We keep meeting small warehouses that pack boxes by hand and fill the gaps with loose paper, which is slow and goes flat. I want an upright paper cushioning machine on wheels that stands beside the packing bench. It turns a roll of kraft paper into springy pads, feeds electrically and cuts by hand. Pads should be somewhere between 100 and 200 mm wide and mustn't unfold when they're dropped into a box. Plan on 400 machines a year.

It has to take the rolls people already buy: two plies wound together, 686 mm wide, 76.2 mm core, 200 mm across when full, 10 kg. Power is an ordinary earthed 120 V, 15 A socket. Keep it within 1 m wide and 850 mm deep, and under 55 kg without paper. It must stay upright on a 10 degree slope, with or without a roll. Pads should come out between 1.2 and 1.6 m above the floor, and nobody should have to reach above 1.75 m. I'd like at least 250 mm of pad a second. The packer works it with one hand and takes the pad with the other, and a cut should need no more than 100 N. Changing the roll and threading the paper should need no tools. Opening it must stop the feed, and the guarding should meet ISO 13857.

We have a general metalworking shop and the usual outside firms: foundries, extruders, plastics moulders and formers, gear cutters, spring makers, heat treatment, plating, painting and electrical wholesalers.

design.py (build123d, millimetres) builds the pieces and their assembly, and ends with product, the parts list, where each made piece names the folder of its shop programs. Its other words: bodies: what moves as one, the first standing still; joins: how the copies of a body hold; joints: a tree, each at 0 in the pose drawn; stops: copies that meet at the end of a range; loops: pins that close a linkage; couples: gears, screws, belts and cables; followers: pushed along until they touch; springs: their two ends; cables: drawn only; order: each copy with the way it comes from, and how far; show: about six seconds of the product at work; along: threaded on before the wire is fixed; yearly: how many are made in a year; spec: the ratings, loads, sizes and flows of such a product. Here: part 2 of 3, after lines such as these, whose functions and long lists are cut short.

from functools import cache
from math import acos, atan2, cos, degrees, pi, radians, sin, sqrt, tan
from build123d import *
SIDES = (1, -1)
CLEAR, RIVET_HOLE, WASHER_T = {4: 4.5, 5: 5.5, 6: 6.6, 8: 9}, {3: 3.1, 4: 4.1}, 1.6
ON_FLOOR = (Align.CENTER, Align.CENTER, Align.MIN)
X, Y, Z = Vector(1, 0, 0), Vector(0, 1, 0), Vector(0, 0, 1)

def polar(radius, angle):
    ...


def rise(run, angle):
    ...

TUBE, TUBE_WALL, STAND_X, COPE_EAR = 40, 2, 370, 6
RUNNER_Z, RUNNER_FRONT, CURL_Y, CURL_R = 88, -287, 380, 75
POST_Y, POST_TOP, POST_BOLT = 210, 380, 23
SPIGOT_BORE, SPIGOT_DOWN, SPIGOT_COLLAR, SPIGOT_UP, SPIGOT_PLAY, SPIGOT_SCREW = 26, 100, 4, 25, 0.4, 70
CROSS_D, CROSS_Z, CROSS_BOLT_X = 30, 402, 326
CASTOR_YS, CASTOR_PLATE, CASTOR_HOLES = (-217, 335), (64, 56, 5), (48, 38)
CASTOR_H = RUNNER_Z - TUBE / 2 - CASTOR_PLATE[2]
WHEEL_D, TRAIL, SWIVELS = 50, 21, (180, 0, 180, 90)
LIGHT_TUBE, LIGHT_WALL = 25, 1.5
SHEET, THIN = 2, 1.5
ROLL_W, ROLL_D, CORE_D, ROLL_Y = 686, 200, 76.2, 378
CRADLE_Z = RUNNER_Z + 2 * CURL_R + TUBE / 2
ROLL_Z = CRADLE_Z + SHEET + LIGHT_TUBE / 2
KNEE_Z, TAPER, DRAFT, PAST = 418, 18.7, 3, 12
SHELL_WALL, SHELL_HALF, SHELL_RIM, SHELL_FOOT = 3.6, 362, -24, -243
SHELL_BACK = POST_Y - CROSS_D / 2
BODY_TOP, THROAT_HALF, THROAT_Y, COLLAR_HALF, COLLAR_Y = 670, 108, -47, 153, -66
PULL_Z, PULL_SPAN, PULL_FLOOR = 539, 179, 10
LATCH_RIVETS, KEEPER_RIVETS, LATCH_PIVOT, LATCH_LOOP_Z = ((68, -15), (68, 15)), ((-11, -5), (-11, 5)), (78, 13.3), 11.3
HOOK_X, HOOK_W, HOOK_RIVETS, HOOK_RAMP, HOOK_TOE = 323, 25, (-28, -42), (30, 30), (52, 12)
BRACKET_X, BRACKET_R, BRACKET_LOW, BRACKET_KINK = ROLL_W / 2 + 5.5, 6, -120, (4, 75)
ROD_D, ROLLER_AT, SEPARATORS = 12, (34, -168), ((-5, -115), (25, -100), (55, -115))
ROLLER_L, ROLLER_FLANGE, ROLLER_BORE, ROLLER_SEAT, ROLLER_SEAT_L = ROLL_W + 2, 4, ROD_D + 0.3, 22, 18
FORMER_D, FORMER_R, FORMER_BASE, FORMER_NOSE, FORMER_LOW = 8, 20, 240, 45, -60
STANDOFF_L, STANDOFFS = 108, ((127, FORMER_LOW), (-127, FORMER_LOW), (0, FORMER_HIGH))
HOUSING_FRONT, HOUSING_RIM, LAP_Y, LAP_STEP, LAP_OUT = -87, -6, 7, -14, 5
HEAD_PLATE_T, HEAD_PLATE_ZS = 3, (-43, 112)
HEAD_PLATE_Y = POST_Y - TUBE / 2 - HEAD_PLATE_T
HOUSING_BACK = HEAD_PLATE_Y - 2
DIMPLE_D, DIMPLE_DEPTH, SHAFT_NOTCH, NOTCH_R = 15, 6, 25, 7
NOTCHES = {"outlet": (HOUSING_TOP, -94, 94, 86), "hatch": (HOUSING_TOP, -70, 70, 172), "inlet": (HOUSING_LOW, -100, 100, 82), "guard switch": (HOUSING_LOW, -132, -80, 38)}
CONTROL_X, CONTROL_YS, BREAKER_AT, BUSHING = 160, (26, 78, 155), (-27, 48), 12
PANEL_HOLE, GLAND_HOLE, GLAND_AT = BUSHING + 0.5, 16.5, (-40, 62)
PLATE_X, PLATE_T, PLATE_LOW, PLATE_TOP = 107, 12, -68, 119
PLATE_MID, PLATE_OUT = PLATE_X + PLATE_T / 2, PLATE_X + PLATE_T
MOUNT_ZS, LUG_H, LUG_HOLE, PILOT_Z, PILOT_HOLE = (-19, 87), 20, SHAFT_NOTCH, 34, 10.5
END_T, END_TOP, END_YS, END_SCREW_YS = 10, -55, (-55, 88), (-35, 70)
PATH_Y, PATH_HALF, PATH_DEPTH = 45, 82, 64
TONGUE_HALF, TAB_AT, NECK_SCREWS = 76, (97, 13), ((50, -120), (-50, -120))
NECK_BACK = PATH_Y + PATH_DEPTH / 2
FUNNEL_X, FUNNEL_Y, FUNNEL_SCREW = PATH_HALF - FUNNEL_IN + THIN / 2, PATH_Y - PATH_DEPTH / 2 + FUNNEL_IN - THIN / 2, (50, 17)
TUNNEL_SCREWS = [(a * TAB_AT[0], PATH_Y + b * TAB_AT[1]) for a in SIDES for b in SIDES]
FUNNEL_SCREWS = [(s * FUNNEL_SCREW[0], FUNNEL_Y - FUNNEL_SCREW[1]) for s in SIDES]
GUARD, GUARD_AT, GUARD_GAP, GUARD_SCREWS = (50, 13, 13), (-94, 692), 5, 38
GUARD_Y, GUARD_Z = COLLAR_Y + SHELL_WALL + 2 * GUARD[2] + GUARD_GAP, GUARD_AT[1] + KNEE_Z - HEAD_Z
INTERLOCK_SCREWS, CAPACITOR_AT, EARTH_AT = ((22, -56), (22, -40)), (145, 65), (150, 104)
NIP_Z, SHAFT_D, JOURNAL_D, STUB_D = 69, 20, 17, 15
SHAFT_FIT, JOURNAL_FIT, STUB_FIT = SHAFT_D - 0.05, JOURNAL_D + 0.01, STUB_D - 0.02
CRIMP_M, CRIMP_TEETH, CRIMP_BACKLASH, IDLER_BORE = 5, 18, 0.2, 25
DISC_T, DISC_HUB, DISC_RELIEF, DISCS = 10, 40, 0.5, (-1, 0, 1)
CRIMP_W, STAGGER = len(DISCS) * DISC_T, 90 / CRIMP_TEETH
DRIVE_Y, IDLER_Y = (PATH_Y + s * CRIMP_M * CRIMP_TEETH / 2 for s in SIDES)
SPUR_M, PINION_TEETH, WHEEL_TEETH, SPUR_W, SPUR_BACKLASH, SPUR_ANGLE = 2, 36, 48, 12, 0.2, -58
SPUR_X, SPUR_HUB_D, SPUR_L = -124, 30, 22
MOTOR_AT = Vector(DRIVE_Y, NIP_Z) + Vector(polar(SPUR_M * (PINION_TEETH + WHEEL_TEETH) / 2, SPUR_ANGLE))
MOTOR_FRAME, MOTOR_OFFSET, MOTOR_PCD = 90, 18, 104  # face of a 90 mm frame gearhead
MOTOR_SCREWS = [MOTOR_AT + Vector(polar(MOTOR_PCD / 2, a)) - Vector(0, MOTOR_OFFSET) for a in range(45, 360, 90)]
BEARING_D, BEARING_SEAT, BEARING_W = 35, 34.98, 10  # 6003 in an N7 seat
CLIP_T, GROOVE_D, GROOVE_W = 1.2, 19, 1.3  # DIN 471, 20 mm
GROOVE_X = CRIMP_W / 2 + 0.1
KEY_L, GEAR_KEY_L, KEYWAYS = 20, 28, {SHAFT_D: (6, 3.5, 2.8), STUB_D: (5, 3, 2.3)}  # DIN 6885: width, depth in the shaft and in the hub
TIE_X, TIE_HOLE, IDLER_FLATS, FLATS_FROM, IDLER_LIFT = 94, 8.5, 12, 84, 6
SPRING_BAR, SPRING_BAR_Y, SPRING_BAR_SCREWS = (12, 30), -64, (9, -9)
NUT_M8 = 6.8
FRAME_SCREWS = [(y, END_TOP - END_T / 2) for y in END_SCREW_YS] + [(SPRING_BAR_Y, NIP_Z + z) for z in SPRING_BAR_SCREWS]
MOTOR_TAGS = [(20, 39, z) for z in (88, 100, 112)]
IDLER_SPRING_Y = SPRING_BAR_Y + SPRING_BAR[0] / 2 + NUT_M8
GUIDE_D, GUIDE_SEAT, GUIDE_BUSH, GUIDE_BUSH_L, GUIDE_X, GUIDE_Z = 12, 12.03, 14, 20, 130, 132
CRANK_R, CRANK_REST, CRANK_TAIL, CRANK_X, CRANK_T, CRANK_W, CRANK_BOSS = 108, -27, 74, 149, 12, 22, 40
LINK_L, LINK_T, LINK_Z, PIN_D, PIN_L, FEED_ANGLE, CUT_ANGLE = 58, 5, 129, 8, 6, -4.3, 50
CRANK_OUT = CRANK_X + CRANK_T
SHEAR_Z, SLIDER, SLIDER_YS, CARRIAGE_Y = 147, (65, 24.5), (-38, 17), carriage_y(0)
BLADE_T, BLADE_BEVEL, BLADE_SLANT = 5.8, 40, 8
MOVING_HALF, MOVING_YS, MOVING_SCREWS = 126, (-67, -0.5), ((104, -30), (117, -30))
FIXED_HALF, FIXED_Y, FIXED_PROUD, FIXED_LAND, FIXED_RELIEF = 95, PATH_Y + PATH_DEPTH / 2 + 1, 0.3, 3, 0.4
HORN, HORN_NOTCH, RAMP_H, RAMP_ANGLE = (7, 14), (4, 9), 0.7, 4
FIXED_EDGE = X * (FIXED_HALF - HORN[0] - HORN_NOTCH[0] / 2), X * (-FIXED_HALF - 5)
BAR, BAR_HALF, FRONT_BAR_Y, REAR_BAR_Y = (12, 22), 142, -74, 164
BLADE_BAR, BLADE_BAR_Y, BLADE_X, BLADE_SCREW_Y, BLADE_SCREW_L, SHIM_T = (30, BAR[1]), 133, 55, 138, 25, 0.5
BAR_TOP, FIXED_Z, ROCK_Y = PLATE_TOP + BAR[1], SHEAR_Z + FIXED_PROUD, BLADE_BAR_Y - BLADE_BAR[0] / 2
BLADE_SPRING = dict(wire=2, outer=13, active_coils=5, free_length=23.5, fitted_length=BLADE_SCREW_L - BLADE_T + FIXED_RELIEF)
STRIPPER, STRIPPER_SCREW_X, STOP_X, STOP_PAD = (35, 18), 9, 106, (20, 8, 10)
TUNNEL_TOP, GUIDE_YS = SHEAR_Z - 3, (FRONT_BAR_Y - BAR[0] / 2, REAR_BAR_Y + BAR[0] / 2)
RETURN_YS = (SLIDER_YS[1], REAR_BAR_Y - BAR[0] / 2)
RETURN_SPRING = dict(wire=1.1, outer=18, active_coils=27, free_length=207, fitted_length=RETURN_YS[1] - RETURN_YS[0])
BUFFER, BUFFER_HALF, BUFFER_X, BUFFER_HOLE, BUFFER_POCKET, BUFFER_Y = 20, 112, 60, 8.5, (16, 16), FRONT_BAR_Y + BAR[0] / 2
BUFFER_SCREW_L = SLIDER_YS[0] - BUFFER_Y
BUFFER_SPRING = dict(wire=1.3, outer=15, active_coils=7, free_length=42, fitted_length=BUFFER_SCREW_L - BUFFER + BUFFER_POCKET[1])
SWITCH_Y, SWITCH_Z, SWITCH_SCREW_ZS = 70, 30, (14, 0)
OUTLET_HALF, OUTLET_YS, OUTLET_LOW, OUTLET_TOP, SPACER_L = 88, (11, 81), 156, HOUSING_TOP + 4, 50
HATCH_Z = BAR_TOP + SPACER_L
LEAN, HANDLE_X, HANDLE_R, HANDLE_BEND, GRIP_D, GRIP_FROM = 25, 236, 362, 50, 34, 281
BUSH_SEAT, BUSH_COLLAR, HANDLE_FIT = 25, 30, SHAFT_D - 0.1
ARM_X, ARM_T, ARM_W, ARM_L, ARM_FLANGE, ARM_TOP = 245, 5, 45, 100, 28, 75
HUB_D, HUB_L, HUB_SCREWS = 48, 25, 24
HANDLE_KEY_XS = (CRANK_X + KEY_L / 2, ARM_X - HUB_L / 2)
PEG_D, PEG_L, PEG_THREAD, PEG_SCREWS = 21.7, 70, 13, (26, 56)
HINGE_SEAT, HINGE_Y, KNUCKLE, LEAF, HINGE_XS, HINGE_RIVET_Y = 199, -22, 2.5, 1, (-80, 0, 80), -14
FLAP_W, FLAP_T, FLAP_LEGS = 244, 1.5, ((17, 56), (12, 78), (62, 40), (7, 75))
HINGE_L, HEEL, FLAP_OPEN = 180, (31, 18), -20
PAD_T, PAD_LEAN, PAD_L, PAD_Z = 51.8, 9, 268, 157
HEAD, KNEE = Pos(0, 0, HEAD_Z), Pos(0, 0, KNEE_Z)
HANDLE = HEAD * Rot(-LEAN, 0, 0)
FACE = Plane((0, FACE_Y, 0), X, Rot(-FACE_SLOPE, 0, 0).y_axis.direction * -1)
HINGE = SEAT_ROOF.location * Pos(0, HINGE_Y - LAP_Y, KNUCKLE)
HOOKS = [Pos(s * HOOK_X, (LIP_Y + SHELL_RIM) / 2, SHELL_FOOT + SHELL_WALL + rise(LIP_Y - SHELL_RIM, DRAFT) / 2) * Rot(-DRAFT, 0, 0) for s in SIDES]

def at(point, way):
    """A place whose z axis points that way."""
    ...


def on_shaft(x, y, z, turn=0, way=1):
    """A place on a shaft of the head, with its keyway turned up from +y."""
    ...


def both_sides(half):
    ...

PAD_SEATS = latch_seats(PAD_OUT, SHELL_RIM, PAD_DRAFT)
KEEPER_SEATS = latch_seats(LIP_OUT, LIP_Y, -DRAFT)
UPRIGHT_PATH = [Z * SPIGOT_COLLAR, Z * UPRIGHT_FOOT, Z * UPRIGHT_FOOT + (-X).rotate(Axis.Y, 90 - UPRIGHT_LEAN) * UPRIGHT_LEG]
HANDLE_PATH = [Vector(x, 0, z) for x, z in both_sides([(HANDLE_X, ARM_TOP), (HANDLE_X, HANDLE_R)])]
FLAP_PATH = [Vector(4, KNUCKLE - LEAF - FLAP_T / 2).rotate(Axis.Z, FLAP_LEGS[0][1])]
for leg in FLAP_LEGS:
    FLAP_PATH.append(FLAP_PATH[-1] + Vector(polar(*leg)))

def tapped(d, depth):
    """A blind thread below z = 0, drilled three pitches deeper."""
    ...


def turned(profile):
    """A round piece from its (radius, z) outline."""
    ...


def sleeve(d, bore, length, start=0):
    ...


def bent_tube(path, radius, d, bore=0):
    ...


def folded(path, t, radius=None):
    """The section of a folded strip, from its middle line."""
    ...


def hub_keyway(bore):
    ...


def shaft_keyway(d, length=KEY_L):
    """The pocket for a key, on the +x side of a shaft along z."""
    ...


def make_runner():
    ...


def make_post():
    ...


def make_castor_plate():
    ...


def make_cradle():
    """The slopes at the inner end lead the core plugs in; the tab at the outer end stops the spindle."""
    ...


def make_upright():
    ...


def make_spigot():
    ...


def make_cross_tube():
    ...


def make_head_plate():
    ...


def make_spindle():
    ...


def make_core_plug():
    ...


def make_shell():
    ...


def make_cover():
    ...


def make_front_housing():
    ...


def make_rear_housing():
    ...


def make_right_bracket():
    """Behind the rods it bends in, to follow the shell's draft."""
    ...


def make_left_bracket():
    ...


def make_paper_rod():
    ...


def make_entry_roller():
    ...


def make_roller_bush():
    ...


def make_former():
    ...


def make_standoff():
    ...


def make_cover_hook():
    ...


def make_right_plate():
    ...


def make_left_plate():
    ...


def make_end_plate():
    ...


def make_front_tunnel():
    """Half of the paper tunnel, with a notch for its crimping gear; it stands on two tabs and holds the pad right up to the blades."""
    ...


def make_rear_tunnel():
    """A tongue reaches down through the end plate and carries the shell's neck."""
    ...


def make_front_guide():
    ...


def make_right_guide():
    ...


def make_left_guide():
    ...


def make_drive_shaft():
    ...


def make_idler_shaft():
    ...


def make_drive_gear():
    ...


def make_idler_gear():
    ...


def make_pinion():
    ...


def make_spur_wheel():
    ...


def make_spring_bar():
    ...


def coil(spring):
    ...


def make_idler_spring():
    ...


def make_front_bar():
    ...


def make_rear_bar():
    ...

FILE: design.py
def make_blade_bar():
    screw_y, middle = BLADE_SCREW_Y - BLADE_BAR_Y, BAR[1] / 2
    with BuildPart() as bar:
        Box(2 * PLATE_OUT, *BLADE_BAR, align=ON_FLOOR)
        with Locations([(s * PLATE_MID, screw_y) for s in SIDES]):
            Hole(CLEAR[6] / 2)
        with Locations(*(Pos(s * BLADE_X, screw_y, BAR[1]) for s in SIDES), *(at((s * STOP_X, -BLADE_BAR[0] / 2, middle), -Y) for s in SIDES)):
            add(tapped(6, 13), mode=Mode.SUBTRACT)
        with Locations(*(at((s * STRIPPER_SCREW_X, 0, middle), Y) for s in SIDES)):
            Hole(CLEAR[5] / 2)
    return bar.part


# Closes the rear tunnel's notch above the drive gear, and backs the pad during the cut
def make_stripper():
    with BuildPart() as block:
        Box(STRIPPER[0], ROCK_Y - FIXED_Y, STRIPPER[1], align=(Align.CENTER, Align.MAX, Align.CENTER))
        with Locations(*(at(X * s * STRIPPER_SCREW_X, Y) for s in SIDES)):
            add(tapped(5, 17), mode=Mode.SUBTRACT)
    return block.part


def make_guide_rod():
    return sleeve(GUIDE_D, 0, GUIDE_YS[1] - GUIDE_YS[0])


def make_right_slider():
    """Drawn in the head's frame, from the shear plane."""
    with BuildPart() as slider:
        with Locations((CRANK_OUT, SLIDER_YS[0])):
            Box(SLIDER[0], SLIDER_YS[1] - SLIDER_YS[0], SLIDER[1], align=(Align.MAX, Align.MIN, Align.MAX))
        with Locations(at((GUIDE_X, 0, GUIDE_Z - SHEAR_Z), Y)):
            Hole(GUIDE_BUSH / 2)
        with Locations(*map(Pos, MOVING_SCREWS), at((CRANK_OUT, CARRIAGE_Y, LINK_Z - SHEAR_Z), X)):
            add(tapped(6, 14), mode=Mode.SUBTRACT)
    return slider.part


def make_left_slider():
    return mirror(make_right_slider(), Plane.YZ)


def bevel(a, b):
    """The metal that is ground away over an edge from a to b; the blade lies to its left."""
    with BuildPart() as wedge:
        with BuildSketch(Plane(a, Z.cross(b - a), b - a)):
            Polygon((0, 0), (BLADE_T / rise(1, BLADE_BEVEL), BLADE_T), (0, BLADE_T), align=None)
        extrude(amount=(b - a).length, dir=b - a)
    return wedge.part


def moving_edge(half):
    return [Vector(s * half, MOVING_YS[1] + s * rise(half, BLADE_SLANT)) for s in SIDES]


def moving_blank():
    with BuildSketch() as blank:
        Polygon((-MOVING_HALF, MOVING_YS[0]), (MOVING_HALF, MOVING_YS[0]), *moving_edge(MOVING_HALF), align=None)
        with Locations(*both_sides(MOVING_SCREWS)):
            Circle(CLEAR[6] / 2, mode=Mode.SUBTRACT)
    return blank.face()


def make_moving_blade():
    """The shear face is z = 0."""
    with BuildPart() as knife:
        extrude(moving_blank(), BLADE_T, Z)
        add(bevel(*moving_edge(MOVING_HALF + 5)), mode=Mode.SUBTRACT)
    return knife.part


def fixed_blank():
    """The edge lies on the x axis, with the horn beside it."""
    depth, notch = BLADE_BAR_Y + BLADE_BAR[0] / 2 - FIXED_Y, FIXED_HALF - HORN[0]
    with BuildSketch() as blank:
        Rectangle(2 * FIXED_HALF, depth, align=(Align.CENTER, Align.MAX))
        with Locations((notch, 0)):
            Rectangle(*HORN, align=Align.MIN)
            Rectangle(*HORN_NOTCH, align=Align.MAX, mode=Mode.SUBTRACT)
        with Locations([(s * BLADE_X, FIXED_Y - BLADE_SCREW_Y) for s in SIDES]):
            Circle(PIN_D / 2 + 0.15, mode=Mode.SUBTRACT)
    return blank.face()


def make_fixed_blade():
    """Rocks on its shims' front edge. The moving blade runs up the horn's ramp and presses it down, so that springs hold the shear shut with 100 N."""
    with BuildPart() as knife:
        extrude(fixed_blank(), BLADE_T, Z)
        add(bevel(*FIXED_EDGE), mode=Mode.SUBTRACT)
        with Locations((0, -FIXED_LAND)):
            Box(3 * FIXED_HALF, 100, FIXED_RELIEF, align=(Align.CENTER, Align.MAX, Align.MIN), mode=Mode.SUBTRACT)
        split(bisect_by=Plane((0, HORN[1], RAMP_H), X, Z.rotate(Axis.X, RAMP_ANGLE)))
    return knife.part


# Levels the fixed edge: each one's thickness is picked on assembly, and the nominal one is drawn
def make_blade_shim():
    with BuildPart() as shim:
        Box(BLADE_BAR[0], BLADE_BAR[0], SHIM_T, align=ON_FLOOR)
        with Locations((0, BLADE_SCREW_Y - BLADE_BAR_Y)):
            Hole(3.1)
    return shim.part


def make_blade_spring():
    return coil(BLADE_SPRING)


def make_return_spring():
    return coil(RETURN_SPRING)


def make_buffer():
    with BuildPart() as buffer:
        Box(2 * BUFFER_HALF, BUFFER, BUFFER, align=(Align.CENTER, Align.CENTER, Align.MAX))
        with Locations([(s * BUFFER_X, 0) for s in SIDES]):
            CounterBoreHole(BUFFER_HOLE / 2, BUFFER_POCKET[0] / 2, BUFFER_POCKET[1])
    return buffer.part


def make_buffer_spring():
    return coil(BUFFER_SPRING)


# Its flange covers the hatch in the roof, through which the fixed blade is shimmed or changed
def make_outlet_guide():
    front, back, half = OUTLET_YS[0] - THIN / 2, OUTLET_YS[1] + THIN / 2, OUTLET_HALF + THIN / 2
    with BuildPart() as guide:
        with BuildSketch(Plane.XY.offset(OUTLET_LOW)):
            add(folded(both_sides([(half - 20, front), (half, front), (half, back)]), THIN))
        extrude(amount=OUTLET_TOP - OUTLET_LOW, dir=Z)
        with Locations((0, back, HATCH_Z - 3 * THIN)):
            Box(2 * TONGUE_HALF + 4, 2 * THIN, 20, align=ON_FLOOR, mode=Mode.SUBTRACT)
        with BuildSketch(Plane.YZ):
            add(folded([(back, OUTLET_LOW), (back, HATCH_Z + THIN / 2), (NOTCHES["hatch"][3] + 4, HATCH_Z + THIN / 2)], THIN))
        extrude(amount=TONGUE_HALF, both=True)
        with Locations([(s * BLADE_X, REAR_BAR_Y, HATCH_Z) for s in SIDES]):
            Hole(CLEAR[5] / 2, 2 * THIN)
    return guide.part


def make_handle_shaft():
    with BuildPart() as shaft:
        Cylinder(HANDLE_FIT / 2, 2 * ARM_X - 1)
        with Locations([(0, 0, s * x) for s in SIDES for x in HANDLE_KEY_XS]):
            add(shaft_keyway(SHAFT_D), mode=Mode.SUBTRACT)
    return shaft.part


def make_shaft_bush():
    bore, seat, collar = SHAFT_D / 2, BUSH_SEAT / 2 + 0.02, CRANK_X - PLATE_OUT - 0.5
    return turned([(bore, -collar), (BUSH_COLLAR / 2, -collar), (BUSH_COLLAR / 2, 0), (seat, 0), (seat, PLATE_T - 1), (seat - 0.4, PLATE_T), (bore, PLATE_T)])

def make_crank():
    """The keyway lies on +x, in line with the handle; the tail points to the rear at rest, and the right one works the feed switch."""
    pin = polar(CRANK_R, LEAN - CRANK_REST)
    with BuildPart() as crank:
        with BuildSketch() as outline:
            Circle(CRANK_BOSS / 2)
            for end in (Vector(pin), Vector(polar(CRANK_TAIL, LEAN - 90))):
                SlotCenterPoint(end / 2, end, CRANK_W)
            fillet(outline.vertices().filter_by(lambda v: abs(Vector(v).length - CRANK_BOSS / 2) < 0.01 and v.X > -18), 20)
            add(hub_keyway(SHAFT_D), mode=Mode.SUBTRACT)
            with Locations(pin):
                Circle(3, mode=Mode.SUBTRACT)
        extrude(amount=CRANK_T)
        with Locations(at((-CRANK_BOSS / 2, 0, CRANK_T / 2), -X)):
            Hole(2.5, CRANK_BOSS / 2)
    return crank.part

def make_link():
    with BuildPart() as link:
        with BuildSketch():
            SlotCenterToCenter(LINK_L, 20)
            with GridLocations(LINK_L, 0, 2, 1):
                Circle(PIN_D / 2, mode=Mode.SUBTRACT)
        extrude(amount=LINK_T)
    return link.part


def make_switch_bracket():
    plunger = CRANK_X + CRANK_T / 2 - PLATE_OUT
    with BuildPart() as bracket:
        with BuildSketch(Plane.XZ):
            add(folded([(SHEET / 2, SWITCH_SCREW_ZS[1] - 8), (SHEET / 2, SWITCH_Z - SHEET / 2), (plunger + 13, SWITCH_Z - SHEET / 2)], SHEET))
        extrude(amount=13, both=True)
        with Locations(*(at(Z * z, X) for z in SWITCH_SCREW_ZS)):
            Hole(CLEAR[4] / 2, 5)
        with Locations((plunger, 0, SWITCH_Z)):
            Hole(PANEL_HOLE / 2, 5)
    return bracket.part


# Handle
def make_hub():
    with BuildPart() as hub:
        with BuildSketch():
            Circle(HUB_D / 2)
            add(hub_keyway(SHAFT_D), mode=Mode.SUBTRACT)
        extrude(amount=HUB_L)
        with Locations((0, 0, HUB_L)), GridLocations(HUB_SCREWS, HUB_SCREWS, 2, 2):
            add(tapped(5, 13), mode=Mode.SUBTRACT)
        with Locations(at((-HUB_D / 2, 0, HUB_L / 2), -X)):
            Hole(2.5, HUB_D / 2)
    return hub.part


def make_arm():
    with BuildPart() as arm:
        with BuildSketch():
            Polygon((0, 0), (ARM_L, 0), (ARM_L, ARM_T), (ARM_T, ARM_T), (ARM_T, ARM_FLANGE), (0, ARM_FLANGE), align=None)
        extrude(amount=ARM_W / 2, both=True)
        with Locations(at(X * ARM_TOP, Y)), GridLocations(HUB_SCREWS, HUB_SCREWS, 2, 2):
            Hole(CLEAR[5] / 2)
        with Locations(at(Y * (ARM_X + ARM_T - HANDLE_X), X)):
            Hole(CLEAR[8] / 2, 2 * ARM_T)
    return arm.part


# Carries the handle tube on the arm
def make_peg():
    with BuildPart() as peg:
        Cylinder(PEG_D / 2, PEG_L, align=ON_FLOOR)
        chamfer(peg.edges().sort_by(Axis.Z)[-1], 1)
        with Locations(at(Z * 0, -Z)):
            add(tapped(8, PEG_THREAD), mode=Mode.SUBTRACT)
        with Locations(*(at(Z * z, Y) for z in PEG_SCREWS)):
            Hole(2.5)
    return peg.part


def make_handle():
    with BuildPart() as handle:
        add(bent_tube(HANDLE_PATH, HANDLE_BEND, LIGHT_TUBE, LIGHT_TUBE - 2 * LIGHT_WALL))
        with Locations(*(at((s * HANDLE_X, LIGHT_TUBE / 2, ARM_TOP + z), Y) for s in SIDES for z in PEG_SCREWS)):
            Hole(CLEAR[5] / 2, 5)
    return handle.part


# Standard parts
@cache
def screw(d, length, button=False):
    """ISO 4762, or ISO 7380 with a button head."""
    head, high, key = ({4: (7.6, 2.2, 2.5), 5: (9.5, 2.75, 3), 6: (10.5, 3.3, 4)} if button else {4: (7, 4, 3), 5: (8.5, 5, 4), 6: (10, 6, 5), 8: (13, 8, 6)})[d]
    crown = [(head / 2, 0.15 * high), (0.44 * head, 0.45 * high), (0.25 * head, high)] if button else [(head / 2, 0.9 * high), (0.45 * head, high)]
    with BuildPart() as part:
        add(turned([(0, -length), (d / 2 - 0.5, -length), (d / 2, 0.5 - length), (d / 2, 0), (head / 2, 0), *crown, (0, high)]))
        with BuildSketch(Plane.XY.offset(high)):
            RegularPolygon(key / 2, 6, major_radius=False)
        extrude(amount=-0.55 * high, mode=Mode.SUBTRACT)
    return part.part


@cache
def nut(d, flats, high):
    with BuildPart() as part:
        with BuildSketch():
            RegularPolygon(flats / 2, 6, major_radius=False)
            Circle(d / 2, mode=Mode.SUBTRACT)
        extrude(amount=high)
    return part.part


def lock_nut(d):
    """ISO 10511, with a nylon ring."""
    flats, high, ring = {4: (7, 3.2, 1.8), 5: (8, 4.7, 1.5), 6: (10, 5.2, 1.8)}[d]
    return nut(d, flats, high) + sleeve(0.94 * flats, d, ring, high)


@cache
def rivet(d, grip):
    head = [(0.87 * d, 0), (0.75 * d, 0.3 * d), (0.45 * d, 0.52 * d), (0, 0.6 * d)]
    return turned([*((r, -grip - z) for r, z in reversed(head)), (d / 2, -grip), (d / 2, 0), *head])


@cache
def shoulder_screw(length):
    """ISO 7379."""
    with BuildPart() as pin:
        add(turned([(0, -11), (3, -11), (3, 0), (PIN_D / 2 - 0.02, 0), (PIN_D / 2 - 0.02, length), (6.5, length), (6.5, length + 5.5), (0, length + 5.5)]))
        with BuildSketch(Plane.XY.offset(length + 5.5)):
            RegularPolygon(2, 6, major_radius=False)
        extrude(amount=-3.3, mode=Mode.SUBTRACT)
    return pin.part


def stop_pad():
    d, high, stud = STOP_PAD
    return turned([(0, -stud), (3, -stud), (3, 0), (d / 2, 0), (d / 2, high), (0, high)])


def hex_spacer():
    with BuildPart() as spacer:
        with BuildSketch():
            RegularPolygon(4, 6, major_radius=False)
        extrude(amount=SPACER_L)
        add(sleeve(5, 0, 8, -8))
        with Locations(Z * SPACER_L):
            add(tapped(5, 11), mode=Mode.SUBTRACT)
    return spacer.part


def circlip():
    with BuildPart() as clip:
        add(sleeve(24, GROOVE_D, CLIP_T))
        Box(20, 3, 5, align=(Align.MIN, Align.CENTER, Align.CENTER), mode=Mode.SUBTRACT)
    return clip.part


def tube_plug():
    bore = TUBE / 2 - TUBE_WALL + 0.04
    return turned([(0, 0), (bore - 2, 0), (bore - 2, -16), (bore, -15), (bore, 0), (TUBE / 2, 0), (TUBE / 2, 2.5), (TUBE / 2 - 2, 4), (0, 4.5)])


def castor_top():
    with BuildPart() as top:
        with BuildSketch():
            RectangleRounded(CASTOR_HOLES[0] + 12, CASTOR_HOLES[1] + 12, 5)
            with GridLocations(*CASTOR_HOLES, 2, 2):
                Circle(CLEAR[5] / 2, mode=Mode.SUBTRACT)
        extrude(amount=-2)
        add(sleeve(34, 10.1, 4, -6))
    return top.part


def castor_fork():
    axle = WHEEL_D / 2 - CASTOR_H
    with BuildPart() as fork:
        with BuildSketch(Plane.XZ):
            Polygon((-15, -6), (-15, -13), (TRAIL - 6, axle - 4), (TRAIL, axle - 7), (TRAIL + 6, axle - 4), (TRAIL + 7, -14), (17, -6), align=None)
        extrude(amount=12.5, both=True)
        with Locations((0, 0, -39)):
            Box(80, 21, 60, mode=Mode.SUBTRACT)
        add(turned([(0, -9), (18, -9), (18, -6), (5, -6), (5, -2.2), (0, -2.2)]))
        with Locations(at((TRAIL, 0, axle), Y)):
            Cylinder(3, 28)
        with BuildSketch(Plane.XZ):  # brake pedal
            add(folded([(16, -9), (TRAIL + 12, -11), (TRAIL + 22, -16), (TRAIL + 42, -12)], 2))
        extrude(amount=11.5, both=True)
    return fork.part


def castor_wheel():
    with BuildPart() as wheel:
        add(sleeve(WHEEL_D, 6.2, 20, -10))
        fillet(wheel.edges().filter_by(GeomType.CIRCLE).group_by(SortBy.RADIUS)[-1], 4)
        for start in (-10, 7):
            add(sleeve(34, 14, 3, start), mode=Mode.SUBTRACT)
    return wheel.part


def pull_handle():
    with BuildPart() as pull:
        with BuildSketch(Plane.YZ) as side:
            Polygon(*both_sides([(PULL_SPAN / 2 - 14, 33), (PULL_SPAN / 2 - 14, 0), (PULL_SPAN / 2 + 14, 0), (PULL_SPAN / 2 + 12, 48)]), align=None)
            fillet(side.vertices().group_by(Axis.Y)[-1], 16)
            fillet(side.vertices().filter_by_position(Axis.Y, 32.9, 33.1).sort_by_distance((0, 33))[:2], 10)
        extrude(amount=12, both=True)
        chamfer(pull.faces().filter_by(Axis.X).edges().filter_by(lambda e: e.center().Z > 1), 2)
        with Locations([(0, s * PULL_SPAN / 2, 48) for s in SIDES]):
            CounterBoreHole(CLEAR[6] / 2, 6, 48 - PULL_FLOOR)
    return pull.part


def latch_base():
    with BuildPart() as base:
        with BuildSketch():
            with Locations((LATCH_RIVETS[0][0], 0)):
                SlotOverall(42, 14, rotation=90)
                RectangleRounded(36, 16, 2)
            with Locations(*LATCH_RIVETS):
                Circle(RIVET_HOLE[4] / 2, mode=Mode.SUBTRACT)
        extrude(amount=THIN)
        with Locations((LATCH_PIVOT[0], 0, 0)):
            Box(5, 14, LATCH_PIVOT[1] + 2.5, align=ON_FLOOR)
        with Locations(at((LATCH_PIVOT[0], 0, LATCH_PIVOT[1]), Y)):
            Hole(1.55)
    return base.part


def latch_lever():
    x, z = LATCH_PIVOT
    with BuildPart() as lever:
        with BuildSketch(Plane.XZ):
            add(folded([(22, z + 4.5), (x + 5, z + 4.5), (x + 14, z + 7)], THIN))
        extrude(amount=9, both=True)
        with Locations([((x + 26) / 2, s * 8.25, z - 1) for s in SIDES]):
            Box(x - 18, THIN, 11)
        with Locations(at((x, 0, z), Y)):
            Cylinder(1.5, 18)
        with BuildSketch(Plane.XY.offset(LATCH_LOOP_Z)):
            with Locations((12, 0)):
                RectangleRounded(32, 26, 3)
                RectangleRounded(26, 17, 1, mode=Mode.SUBTRACT)
        extrude(amount=2.5)
    return lever.part


def latch_keeper():
    with BuildPart() as keeper:
        with BuildSketch():
            with Locations((-6, 0)):
                RectangleRounded(20, 19, 2)
            with Locations(*KEEPER_RIVETS):
                Circle(RIVET_HOLE[3] / 2, mode=Mode.SUBTRACT)
        extrude(amount=THIN)
        with BuildSketch(Plane.XZ):
            Polygon((-0.75, 0), (3, 0), (3, 7), (-0.3, 7), align=None)
        extrude(amount=6.5, both=True)
    return keeper.part


def hinge_leaf(fixed):
    """One leaf of a piano hinge, along +y from the pin; the fixed leaf carries the pin."""
    with BuildPart() as leaf:
        with BuildSketch(Plane.YZ):
            Circle(KNUCKLE)
            with Locations((0, KNUCKLE)):
                Rectangle(20 if fixed else 18, LEAF, align=(Align.MIN, Align.MAX))
        extrude(amount=HINGE_L / 2, both=True)
        with GridLocations(HINGE_L / 6, 0, 6 + fixed, 1):
            Box(HINGE_L / 12 + 0.4, 2 * KNUCKLE + 0.6, 10, mode=Mode.SUBTRACT)
        Cylinder(1.2 if fixed else 1.25, HINGE_L, rotation=(0, 90, 0), mode=Mode.ADD if fixed else Mode.SUBTRACT)
        if fixed:
            with Locations([(x, -HINGE_RIVET_Y) for x in HINGE_XS]):
                Hole(RIVET_HOLE[4] / 2)
    return leaf.part


def motor():
    """The output shaft lies on z and leaves toward -z; +y is up."""
    with BuildPart() as unit:
        with BuildSketch(Pos(0, -MOTOR_OFFSET)):
            RectangleRounded(MOTOR_FRAME, MOTOR_FRAME, 6)
        extrude(amount=70)
        with Locations((0, -MOTOR_OFFSET)):
            Cylinder(44, 195, align=ON_FLOOR)
        with Locations((20, 24, 100)):
            Box(26, 24, 40)
        with Locations(*MOTOR_TAGS):
            Box(5, 6, 0.8)
        add(sleeve(34, STUB_D + 0.1, 5, -5))
        Hole(STUB_D / 2 + 0.05, 20)
        with Locations(*(at(p - MOTOR_AT, -Z) for p in MOTOR_SCREWS)):
            add(tapped(6, 15), mode=Mode.SUBTRACT)
    return unit.part


def motor_shaft():
    with BuildPart() as shaft:
        add(turned([(0, -PLATE_X + 20), (STUB_FIT / 2, -PLATE_X + 20), (STUB_FIT / 2, SPUR_X - SPUR_L), (0, SPUR_X - SPUR_L)]))
        with Locations((0, 0, SPUR_X - SPUR_L / 2)):
            add(shaft_keyway(STUB_D), mode=Mode.SUBTRACT)
    return shaft.part


def panel_unit(body, tags, panel, bushing=8, bore=0, stem=()):
    """A switch behind a panel whose face is z = 0, with an M12 bushing and tags at its side."""
    with BuildPart() as unit:
        with Locations((0, 0, -panel - body[2])):
            Box(*body, align=ON_FLOOR)
            with Locations([(body[0] / 2, *p) for p in tags]):
                Box(8, 0.8, 5)
        add(turned([(0, -panel), (BUSHING / 2, -panel), (BUSHING / 2, bushing), *stem, (0, stem[-1][1] if stem else bushing)]))
        if bore:
            with Locations((0, 0, bushing)):
                Hole(bore / 2, 20)
    return unit.part


def pilot_lamp():
    with BuildPart() as lamp:
        add(turned([(0, -16), (BUSHING / 2, -16), (BUSHING / 2, 0), (14, 0), (14, 6), (11, 7), (11, 11), (9, 13), (0, 13)]))
        with Locations([(0, y, -16) for y in (-3, 3)]):
            Box(5, 0.8, 8)
    return lamp.part


def switch_knob():
    with BuildPart() as knob:
        add(turned([(0, 16), (2.99, 16), (2.99, 9), (12, 9), (10, 18), (0, 18)]))
        with BuildSketch(Plane.XZ):
            Polygon((-11, 17), (10, 17), (10, 24), (22, 25), (22, 31), (-5, 31), align=None)
        extrude(amount=4, both=True)
    return knob.part


def breaker_boot():
    return turned([(BUSHING / 2, 0), (9, 0), (9, 6), (7.5, 7), (7.5, 12), (9, 13), (9, 17), (7.5, 18), (7.5, 23), (11, 25), (11, 35), (8, 39), (0, 39), (0, 9), (BUSHING / 2, 9)])


def guard_block(leads=()):
    """The guard switch or its coded magnet, with two threaded inserts in its back."""
    with BuildPart() as block:
        Box(*GUARD, align=ON_FLOOR)
        with Locations(*(at(X * s * GUARD_SCREWS / 2, -Z) for s in SIDES)):
            Hole(2, 10)
        for lead in leads:
            add(at(lead, X) * sleeve(4, 0, 6))
    return block.part


def capacitor():
    with BuildPart() as can:
        add(turned([(0, -10), (4, -10), (4, 0), (17.5, 0), (17.5, 66), (0, 66)]))
        with Locations([(0, y, 66) for y in (-6, 6)]):
            Box(5, 0.8, 8)
    return can.part


def gland():
    with BuildPart() as part:
        add(turned([(4, -8), (8, -8), (8, 0), (7.6, 0), (7.6, 5.5), (10.6, 5.5), (10.6, 19), (7.6, 25), (4, 25)]))
        add(nut(12, 19, 3.5))
    return part.part


def mains_plug():
    """NEMA 5-15P, lying on the floor."""
    with BuildPart() as plug:
        Box(26, 40, 22, align=ON_FLOOR)
        fillet(plug.edges().filter_by(Axis.Y), 5)
        with Locations((-6.35, 28, 7), (6.35, 28, 7)):
            Box(1.5, 16, 6.3)
        with Locations(at((0, 29, 18), Y)):
            Cylinder(2.4, 20)
    return plug.part


# Two crumpled pillows and the band between them, stitched by the gears
def paper_pad():
    with BuildPart() as pad:
        for wall in (0, 0.8):
            for k, (width, fold) in enumerate(((160, 20), (175, 24), (185, 16), (174, 23), (170, 14), (148, 22), (164, 15), (172, 24))):
                z = PAD_L * k / 7
                with BuildSketch(Plane.XY.offset(z)), Locations((0, rise(z, PAD_LEAN))):
                    quarter = [(width / 2 - wall, fold / 2), (0.4 * width, PAD_T / 2 - wall), (0.22 * width, fold - wall), (CRIMP_W / 2 + 2, 3 - wall)]
                    Polygon(*both_sides([*((x, -y) for x, y in reversed(quarter)), *quarter]), align=None)
            loft(ruled=True, mode=Mode.SUBTRACT if wall else Mode.ADD)
        with Locations([(0, rise(z, PAD_LEAN), z) for z in range(20, PAD_L - 10, round(pi * CRIMP_M))]):
            Box(CRIMP_W, 8, 8, rotation=(45, 0, 0))
    return pad.part


# Places that the assembly and the product share
POSTS = [Pos(s * STAND_X, POST_Y, POST_TOP) for s in SIDES]
UPRIGHTS = [place * Rot(0, 0, 90 - 90 * s) for place, s in zip(POSTS, SIDES)]
UPRIGHT_WAY = (UPRIGHT_PATH[2] - UPRIGHT_PATH[1]).normalized()
CASTORS = [Pos(s * STAND_X, y, CASTOR_H) for s in SIDES for y in CASTOR_YS]
CASTOR_BOLTS = [place * Pos(a * CASTOR_HOLES[0] / 2, b * CASTOR_HOLES[1] / 2, 0) for place in CASTORS for a in SIDES for b in SIDES]
FORKS = [place * Rot(0, 0, swivel) for place, swivel in zip(CASTORS, SWIVELS)]
AXLES = [fork * at((TRAIL, 0, WHEEL_D / 2 - CASTOR_H), Y) for fork in FORKS]
ROLL, ROLLER = Vector(0, ROLL_Y, ROLL_Z), Vector(0, *ROLLER_AT) + Z * KNEE_Z
COVER_FACE = KNEE * FACE.location
DIMPLES = [HEAD * at((s * PLATE_MID, HOUSING_FRONT + DIMPLE_DEPTH, NIP_Z), -Y) for s in SIDES]
LATCH_PINS = [KNEE * seat * at((LATCH_PIVOT[0], 0, LATCH_PIVOT[1]), Y) for seat in PAD_SEATS]
PINION_TURN = SPUR_ANGLE + 180 + (SPUR_ANGLE - 180) % (360 / WHEEL_TEETH) * WHEEL_TEETH / PINION_TEETH + 180 / PINION_TEETH
DRIVE, MOTOR = on_shaft(0, DRIVE_Y, NIP_Z, 180), on_shaft(-PLATE_X, *list(MOTOR_AT)[:2])
SPURS = [on_shaft(SPUR_X, DRIVE_Y, NIP_Z, 180, -1), on_shaft(SPUR_X, MOTOR_AT.X, MOTOR_AT.Y, PINION_TURN, -1)]
HANDLE_SHAFT = on_shaft(0, 0, 0, 90 - LEAN)
CRANKS = [HANDLE_SHAFT * Pos(0, 0, x) for x in (CRANK_X, -CRANK_OUT)]
HUBS = [on_shaft(s * (ARM_X - HUB_L), 0, 0, 90 - LEAN, s) for s in SIDES]
LINK_ENDS = polar(CRANK_R, 90 - CRANK_REST), (CARRIAGE_Y, LINK_Z)
LINK_AT, LINK_SLOPE = [(a + b) / 2 for a, b in zip(*LINK_ENDS)], degrees(atan2(LINK_Z - LINK_ENDS[0][1], CARRIAGE_Y - LINK_ENDS[0][0]))
FEED_SWITCH = HEAD * Plane((CRANK_X + CRANK_T / 2, SWITCH_Y, SWITCH_Z - SHEET), X, -Z).location
MAGNET, GUARD_SWITCH = (HEAD * Plane((GUARD_AT[0], y, GUARD_Z), X, way).location for y, way in ((COLLAR_Y + SHELL_WALL, Y), (GUARD_Y, -Y)))
DISC_PLACES = [Pos(0, 0, k * DISC_T) * Rot(180 * (k == 0), 0, 0) for k in DISCS]
CAPACITOR, EARTH = (HEAD * Plane((PLATE_X, *p), Y, -X).location for p in (CAPACITOR_AT, EARTH_AT))
FLAP = HEAD * Pos(HINGE.position)
FLAP_TIP = HINGE.position + Plane.YZ.from_local_coords(FLAP_PATH[-1])
PAD = HEAD * Pos(0, FLAP_TIP.Y + 0.8 + PAD_T / 2 - rise(FLAP_TIP.Z - PAD_Z, PAD_LEAN), PAD_Z)
MAINS_PLUG = Pos(-415, 580, 0)  # behind the stand
# Switches: body, and the tags on its side
MAIN = (32, 32, 24), ((-8, 5), (-8, 15), (8, 5), (8, 15))
REVERSE = (16, 28, 22), ((0, 5), (-9, 5), (9, 5))
TRIP = (15, 22, 30), ((-6, 8), (6, 8))
FEED = (49, 17.5, 24), ((-5, 6), (5, 6))
GUARD_LEADS = [(-GUARD[0] / 2 - 6, y, 9) for y in (3.5, -3.5)]

if __name__ == "__main__":
    runner, post, castor_plate, cradle, upright, spigot = make_runner(), make_post(), make_castor_plate(), make_cradle(), make_upright(), make_spigot()
    core_plug, paper_rod, roller_bush, standoff, guide_rod = make_core_plug(), make_paper_rod(), make_roller_bush(), make_standoff(), make_guide_rod()
    shaft_bush, crank, link, hub, arm, peg = make_shaft_bush(), make_crank(), make_link(), make_hub(), make_arm(), make_peg()
    drive_gear, idler_gear = make_drive_gear(), make_idler_gear()

    m5_nut, m6_nut, m12_nut, washer, set_screw = lock_nut(5), lock_nut(6), nut(12, 18, 6), sleeve(12, 6.4, WASHER_T), sleeve(5, 0, 6, -6)
    assembly = Compound(children=[
        *[Pos(s * STAND_X, 0, RUNNER_Z) * runner for s in SIDES],  # Runner
        *[place * Pos(0, 0, RUNNER_Z - POST_TOP) * post for place in POSTS],  # Post
        *[place * castor_plate for place in CASTORS],  # Castor plate
        *[Pos(s * STAND_X, ROLL_Y, CRADLE_Z) * Rot(0, 0, 90 - 90 * s) * cradle for s in SIDES],  # Cradle
        *[place * upright for place in UPRIGHTS],  # Upright
        *[place * spigot for place in POSTS],  # Spigot

        Pos(0, POST_Y, CROSS_Z) * make_cross_tube(),  # Cross tube-1
        HEAD * Plane.XZ.offset(TUBE / 2 - POST_Y).location * make_head_plate(),  # Head plate-1
        *[at((s * STAND_X, RUNNER_FRONT, RUNNER_Z), -Y) * tube_plug() for s in SIDES],  # Tube plug
        *[place * at(UPRIGHT_PATH[2], UPRIGHT_WAY) * tube_plug() for place in UPRIGHTS],  # Tube plug
        *[place * at((TUBE / 2, 0, -POST_BOLT), X) * screw(6, 50, True) for place in UPRIGHTS],  # Post bolt
        *[place * at((-TUBE / 2, 0, -POST_BOLT), -X) * m6_nut for place in UPRIGHTS],  # Post nut
        *[place * at((0, TUBE / 2, -SPIGOT_SCREW), Y) * screw(6, 12, True) for place in POSTS],  # Spigot screw
        *[place * castor_top() for place in CASTORS],  # Castor top
        *[place * castor_fork() for place in FORKS],  # Castor fork
        *[place * castor_wheel() for place in AXLES],  # Castor wheel
        *[place * at(Z * -2, -Z) * screw(5, 16, True) for place in CASTOR_BOLTS],  # Castor screw
        *[place * Pos(0, 0, CASTOR_PLATE[2]) * Rot(0, 0, 30) * m5_nut for place in CASTOR_BOLTS],  # Castor nut
        at(ROLL, X) * make_spindle(),  # Spindle-1
        *[at(ROLL + X * s * ROLL_W / 2, X * -s) * core_plug for s in SIDES],  # Core plug
        at(ROLL, X) * sleeve(ROLL_D, CORE_D, ROLL_W, -ROLL_W / 2),  # Paper roll-1

        KNEE * make_shell(),  # Shell-1
        KNEE * make_right_bracket(),  # Right bracket-1
        KNEE * make_left_bracket(),  # Left bracket-1
        *[KNEE * at((0, *p), X) * paper_rod for p in (ROLLER_AT, *SEPARATORS)],  # Paper rod
        *[KNEE * at((s * (BRACKET_X + SHEET), *p), X * s) * screw(6, 16, True) for s in SIDES for p in (ROLLER_AT, *SEPARATORS)],  # Rod screw
        at(ROLLER, X) * make_entry_roller(),  # Entry roller-1
        *[at(ROLLER + X * s * ROLLER_L / 2, X * -s) * roller_bush for s in SIDES],  # Roller bush
        *[KNEE * at((s * CROSS_BOLT_X, SHELL_BACK - SHELL_WALL - SHEET, BRACKET_LOW), -Y) * screw(6, 16, True) for s in SIDES],  # Bracket screw
        *[KNEE * at((s * CROSS_BOLT_X, SHELL_BACK, BRACKET_LOW), Y) * washer for s in SIDES],  # Bracket washer
        *[KNEE * at((s * CROSS_BOLT_X, SHELL_BACK + WASHER_T, BRACKET_LOW), Y) * m6_nut for s in SIDES],  # Bracket nut
        *[at((s * CROSS_BOLT_X, SHELL_BACK - SHELL_WALL - SHEET, CROSS_Z), -Y) * screw(6, 45, True) for s in SIDES],  # Shell bolt
        *[at((s * CROSS_BOLT_X, POST_Y + CROSS_D / 2, CROSS_Z), Y) * m6_nut for s in SIDES],  # Shell nut
        *[HEAD * at((x, NECK_BACK - SHELL_WALL, z), -Y) * screw(5, 14, True) for x, z in NECK_SCREWS],  # Neck screw
        *[HEAD * at((x, NECK_BACK + THIN, z), Y) * m5_nut for x, z in NECK_SCREWS],  # Neck nut
        *[KNEE * seat * latch_base() for seat in PAD_SEATS],  # Latch base
        *[KNEE * seat * latch_lever() for seat in PAD_SEATS],  # Latch lever
        *[KNEE * seat * Pos(*p, THIN) * rivet(4, THIN + SHELL_WALL) for seat in PAD_SEATS for p in LATCH_RIVETS],  # Latch rivet
        KNEE * make_cover(),  # Cover-1
        *[KNEE * seat * latch_keeper() for seat in KEEPER_SEATS],  # Keeper
        *[KNEE * seat * Pos(*p, THIN) * rivet(3, THIN + SHELL_WALL) for seat in KEEPER_SEATS for p in KEEPER_RIVETS],  # Keeper rivet
        COVER_FACE * Pos(0, 0, -SHELL_WALL - STANDOFF_L - FORMER_D / 2) * make_former(),  # Former-1
        *[COVER_FACE * at((*p, -SHELL_WALL), -Z) * standoff for p in STANDOFFS],  # Standoff
        *[COVER_FACE * Pos(p) * washer for p in STANDOFFS[:2]],  # Former washer
        *[COVER_FACE * Pos(*p, WASHER_T) * screw(6, 16, True) for p in STANDOFFS[:2]],  # Former screw
        COVER_FACE * Pos(0, PULL_Z) * pull_handle(),  # Pull handle-1
        *[COVER_FACE * Pos(0, PULL_Z + s * PULL_SPAN / 2, PULL_FLOOR) * screw(6, 25) for s in SIDES],  # Pull screw
        COVER_FACE * at((0, PULL_Z - PULL_SPAN / 2, -SHELL_WALL), -Z) * washer,  # Pull washer-1
        COVER_FACE * at((0, PULL_Z - PULL_SPAN / 2, -SHELL_WALL - WASHER_T), -Z) * m6_nut,  # Pull nut-1
        *[KNEE * place * make_cover_hook() for place in HOOKS],  # Cover hook
        *[KNEE * place * Pos(0, y, SHEET) * rivet(4, SHEET + SHELL_WALL) for place in HOOKS for y in HOOK_RIVETS],  # Hook rivet
        MAGNET * guard_block(),  # Interlock key-1
        *[MAGNET * at((s * GUARD_SCREWS / 2, 0, -SHELL_WALL), -Z) * screw(4, 12, True) for s in SIDES],  # Key screw

        on_shaft(PLATE_X, 0, 0) * make_right_plate(),  # Right plate-1
        on_shaft(-PLATE_OUT, 0, 0) * make_left_plate(),  # Left plate-1
        HEAD * Pos(0, 0, END_TOP) * make_end_plate(),  # End plate-1
        *[on_shaft(s * PLATE_OUT, *p, way=s) * screw(5, 25) for s in SIDES for p in FRAME_SCREWS],  # Frame screw
        HEAD * Pos(0, PATH_Y, END_TOP) * Rot(0, 0, 180) * make_front_tunnel(),  # Front tunnel-1
        HEAD * Pos(0, PATH_Y, END_TOP) * make_rear_tunnel(),  # Rear tunnel-1
        HEAD * Pos(0, FUNNEL_Y, END_TOP - END_T) * Rot(0, 0, 180) * make_front_guide(),  # Front guide-1
        HEAD * Pos(FUNNEL_X, PATH_Y, END_TOP - END_T) * Rot(0, 0, -90) * make_right_guide(),  # Right guide-1
        HEAD * Pos(-FUNNEL_X, PATH_Y, END_TOP - END_T) * Rot(0, 0, 90) * make_left_guide(),  # Left guide-1
        *[HEAD * Pos(*p, END_TOP + THIN) * screw(4, 20, True) for p in TUNNEL_SCREWS],  # Tunnel screw
        *[HEAD * Pos(*p, END_TOP) * screw(4, 20, True) for p in FUNNEL_SCREWS],  # Tunnel screw
        *[HEAD * at((*p, END_TOP - END_T - THIN), -Z) * lock_nut(4) for p in TUNNEL_SCREWS + FUNNEL_SCREWS],  # Tunnel nut
        MOTOR * motor(),  # Motor-1
        on_shaft(0, MOTOR_AT.X, MOTOR_AT.Y, PINION_TURN) * motor_shaft(),  # Motor shaft-1
        *[on_shaft(-PLATE_OUT, p.X, p.Y, way=-1) * screw(6, 25, True) for p in MOTOR_SCREWS],  # Motor screw
        SPURS[0] * make_spur_wheel(),  # Spur wheel-1
        SPURS[1] * make_pinion(),  # Pinion-1
        *[place * Pos(0, 0, SPUR_L / 2) * shaft_keyway(STUB_D) for place in SPURS],  # Spur key
        *[place * at((-STUB_D / 2 - 6, 0, (SPUR_W + SPUR_L) / 2), -X) * set_screw for place in SPURS],  # Spur set screw
        DRIVE * make_drive_shaft(),  # Drive shaft-1
        *[on_shaft(s * PLATE_X, DRIVE_Y, NIP_Z, way=s) * sleeve(22.8, JOURNAL_D, BEARING_W) for s in SIDES],  # Inner ring
        *[on_shaft(s * PLATE_X, DRIVE_Y, NIP_Z, way=s) * sleeve(BEARING_D, 23.2, BEARING_W) for s in SIDES],  # Outer ring
        *[DRIVE * place * drive_gear for place in DISC_PLACES],  # Drive gear
        DRIVE * shaft_keyway(SHAFT_D, GEAR_KEY_L),  # Gear key-1
        on_shaft(0, IDLER_Y, NIP_Z, 90) * make_idler_shaft(),  # Idler shaft-1
        *[on_shaft(0, IDLER_Y, NIP_Z, 2 * STAGGER) * place * Rot(180, 0, 0) * idler_gear for place in DISC_PLACES],  # Idler gear
        on_shaft(-CRIMP_W / 2, IDLER_Y, NIP_Z) * sleeve(IDLER_BORE + 0.04, SHAFT_D, CRIMP_W),  # Idler bush-1
        *[on_shaft(s * (GROOVE_X + 0.05), y, NIP_Z, way=s) * circlip() for y in (DRIVE_Y, IDLER_Y) for s in SIDES],  # Circlip
        HEAD * Pos(0, SPRING_BAR_Y, NIP_Z) * make_spring_bar(),  # Spring bar-1
        *[HEAD * at((s * TIE_X, IDLER_Y + IDLER_FLATS / 2, NIP_Z), Y) * screw(8, 80) for s in SIDES],  # Tie screw
        *[HEAD * at((s * TIE_X, IDLER_SPRING_Y - NUT_M8, NIP_Z), Y) * nut(8, 13, NUT_M8) for s in SIDES],  # Tie nut
        *[HEAD * at((s * TIE_X, IDLER_SPRING_Y, NIP_Z), Y) * make_idler_spring() for s in SIDES],  # Idler spring

        HEAD * Pos(0, FRONT_BAR_Y, PLATE_TOP) * make_front_bar(),  # Front bar-1
        HEAD * Pos(0, REAR_BAR_Y, PLATE_TOP) * make_rear_bar(),  # Rear bar-1
        *[HEAD * Pos(s * PLATE_MID, y, BAR_TOP) * screw(5, 35, True) for y in (FRONT_BAR_Y + 1, REAR_BAR_Y) for s in SIDES],  # Bar screw
        *[HEAD * at((s * GUIDE_X, GUIDE_YS[0], GUIDE_Z), Y) * guide_rod for s in SIDES],  # Guide rod
        *[HEAD * at((s * GUIDE_X, y, GUIDE_Z - GUIDE_D / 2 - 6), -Z) * set_screw for y in (FRONT_BAR_Y, REAR_BAR_Y) for s in SIDES],  # Rod set screw
        HEAD * Pos(0, 0, SHEAR_Z) * make_right_slider(),  # Right slider-1
        HEAD * Pos(0, 0, SHEAR_Z) * make_left_slider(),  # Left slider-1
        *[HEAD * at((s * GUIDE_X, y, GUIDE_Z), Y * way) * sleeve(GUIDE_BUSH + 0.04, GUIDE_D + 0.04, GUIDE_BUSH_L) for s in SIDES for y, way in zip(SLIDER_YS, SIDES)],  # Guide bush
        HEAD * Pos(0, 0, SHEAR_Z) * make_moving_blade(),  # Moving blade-1
        *[HEAD * Pos(*p, SHEAR_Z + BLADE_T) * screw(6, 16, True) for p in both_sides(MOVING_SCREWS)],  # Moving blade screw
        *[HEAD * at((s * GUIDE_X, RETURN_YS[0], GUIDE_Z), Y) * make_return_spring() for s in SIDES],  # Return spring
        HEAD * Plane((0, SLIDER_YS[0] - BUFFER, GUIDE_Z), X, -Y).location * make_buffer(),  # Buffer-1
        *[HEAD * at((s * BUFFER_X, BUFFER_Y, GUIDE_Z), Y) * make_buffer_spring() for s in SIDES],  # Buffer spring
        *[HEAD * at((s * BUFFER_X, BUFFER_Y, GUIDE_Z), Y) * shoulder_screw(BUFFER_SCREW_L) for s in SIDES],  # Buffer screw
        HEAD * Pos(0, BLADE_BAR_Y, PLATE_TOP) * make_blade_bar(),  # Blade bar-1
        *[HEAD * Pos(s * PLATE_MID, BLADE_SCREW_Y, BAR_TOP) * screw(6, 35) for s in SIDES],  # Blade bar screw
        *[HEAD * at((s * STOP_X, ROCK_Y, BAR_TOP - BAR[1] / 2), -Y) * stop_pad() for s in SIDES],  # Stop pad
        HEAD * Pos(0, ROCK_Y, BAR_TOP - BAR[1] / 2) * make_stripper(),  # Stripper-1
        *[HEAD * at((s * STRIPPER_SCREW_X, ROCK_Y + BLADE_BAR[0], BAR_TOP - BAR[1] / 2), Y) * screw(5, 45) for s in SIDES],  # Stripper screw
        *[HEAD * Pos(s * BLADE_X, BLADE_BAR_Y, BAR_TOP) * make_blade_shim() for s in SIDES],  # Blade shim
        HEAD * Pos(0, FIXED_Y, FIXED_Z) * Rot(180, 0, 0) * make_fixed_blade(),  # Fixed blade-1
        *[HEAD * Pos(s * BLADE_X, BLADE_SCREW_Y, FIXED_Z - FIXED_RELIEF) * make_blade_spring() for s in SIDES],  # Blade spring
        *[HEAD * Pos(s * BLADE_X, BLADE_SCREW_Y, BAR_TOP + SHIM_T) * shoulder_screw(BLADE_SCREW_L) for s in SIDES],  # Fixed blade screw
        *[HEAD * Pos(s * BLADE_X, REAR_BAR_Y, BAR_TOP) * hex_spacer() for s in SIDES],  # Spacer
        HEAD * make_outlet_guide(),  # Outlet guide-1
        *[HEAD * Pos(s * BLADE_X, REAR_BAR_Y, HATCH_Z + THIN) * screw(5, 10, True) for s in SIDES],  # Outlet screw
        HANDLE_SHAFT * make_handle_shaft(),  # Handle shaft-1
        *[on_shaft(s * PLATE_OUT, 0, 0, way=-s) * shaft_bush for s in SIDES],  # Shaft bush
        *[HANDLE_SHAFT * Pos(0, 0, s * x) * shaft_keyway(SHAFT_D) for x in HANDLE_KEY_XS for s in SIDES],  # Handle key
        *[place * crank for place in CRANKS],  # Crank
        *[place * at((-HANDLE_FIT / 2 - 6, 0, CRANK_T / 2), -X) * set_screw for place in CRANKS],  # Crank set screw
        *[on_shaft(s * (CRANK_OUT + 0.5), *LINK_AT, LINK_SLOPE, s) * link for s in SIDES],  # Link

        *[on_shaft(s * CRANK_OUT, *p, way=s) * shoulder_screw(PIN_L) for s in SIDES for p in LINK_ENDS],  # Link pin
        *[place * hub for place in HUBS],  # Hub
        *[place * at((-HANDLE_FIT / 2 - 6, 0, HUB_L / 2), -X) * set_screw for place in HUBS],  # Hub set screw

        *[HANDLE * Plane((s * (ARM_X + ARM_T), 0, ARM_TOP), -Z, Y * s).location * arm for s in SIDES],  # Arm
        *[place * Pos(a * HUB_SCREWS / 2, b * HUB_SCREWS / 2, HUB_L + ARM_T) * screw(5, 16) for place in HUBS for a in SIDES for b in SIDES],  # Arm screw
        *[HANDLE * Pos(s * HANDLE_X, 0, ARM_TOP) * peg for s in SIDES],  # Peg
        *[HANDLE * at((s * HANDLE_X, 0, ARM_TOP - ARM_T), -Z) * screw(8, 16) for s in SIDES],  # Peg screw
        HANDLE * make_handle(),  # Handle-1
        *[HANDLE * at((s * HANDLE_X, LIGHT_TUBE / 2, ARM_TOP + z), Y) * screw(5, 16) for s in SIDES for z in PEG_SCREWS],  # Handle screw
        HANDLE * bent_tube([Vector(p.X, 0, max(p.Z, GRIP_FROM)) for p in HANDLE_PATH], HANDLE_BEND, GRIP_D, 0.97 * LIGHT_TUBE),  # Grip-1

        HEAD * make_rear_housing(),  # Rear housing-1
        *[HEAD * at((s * PLATE_MID, HOUSING_BACK, PILOT_Z), Y) * washer for s in SIDES],  # Pilot washer
        *[HEAD * at((s * PLATE_MID, HOUSING_BACK + WASHER_T, PILOT_Z), Y) * screw(6, 16) for s in SIDES],  # Pilot screw
        *[HEAD * at((s * PLATE_MID, HEAD_PLATE_Y + HEAD_PLATE_T, z), Y) * screw(6, 16) for s in SIDES for z in MOUNT_ZS],  # Mount screw
        HEAD * make_front_housing(),  # Front housing-1
        *[place * washer for place in DIMPLES],  # Housing washer
        *[place * Pos(0, 0, WASHER_T) * screw(6, 16, True) for place in DIMPLES],  # Housing screw
        HEAD * HINGE * Rot(180, 0, 0) * hinge_leaf(True),  # Fixed leaf-1
        FLAP * Rot(FLAP_LEGS[0][1], 0, 0) * hinge_leaf(False),  # Moving leaf-1
        *[HEAD * HINGE * Pos(x, HINGE_RIVET_Y, LEAF - KNUCKLE) * rivet(4, 4) for x in HINGE_XS],  # Hinge rivet
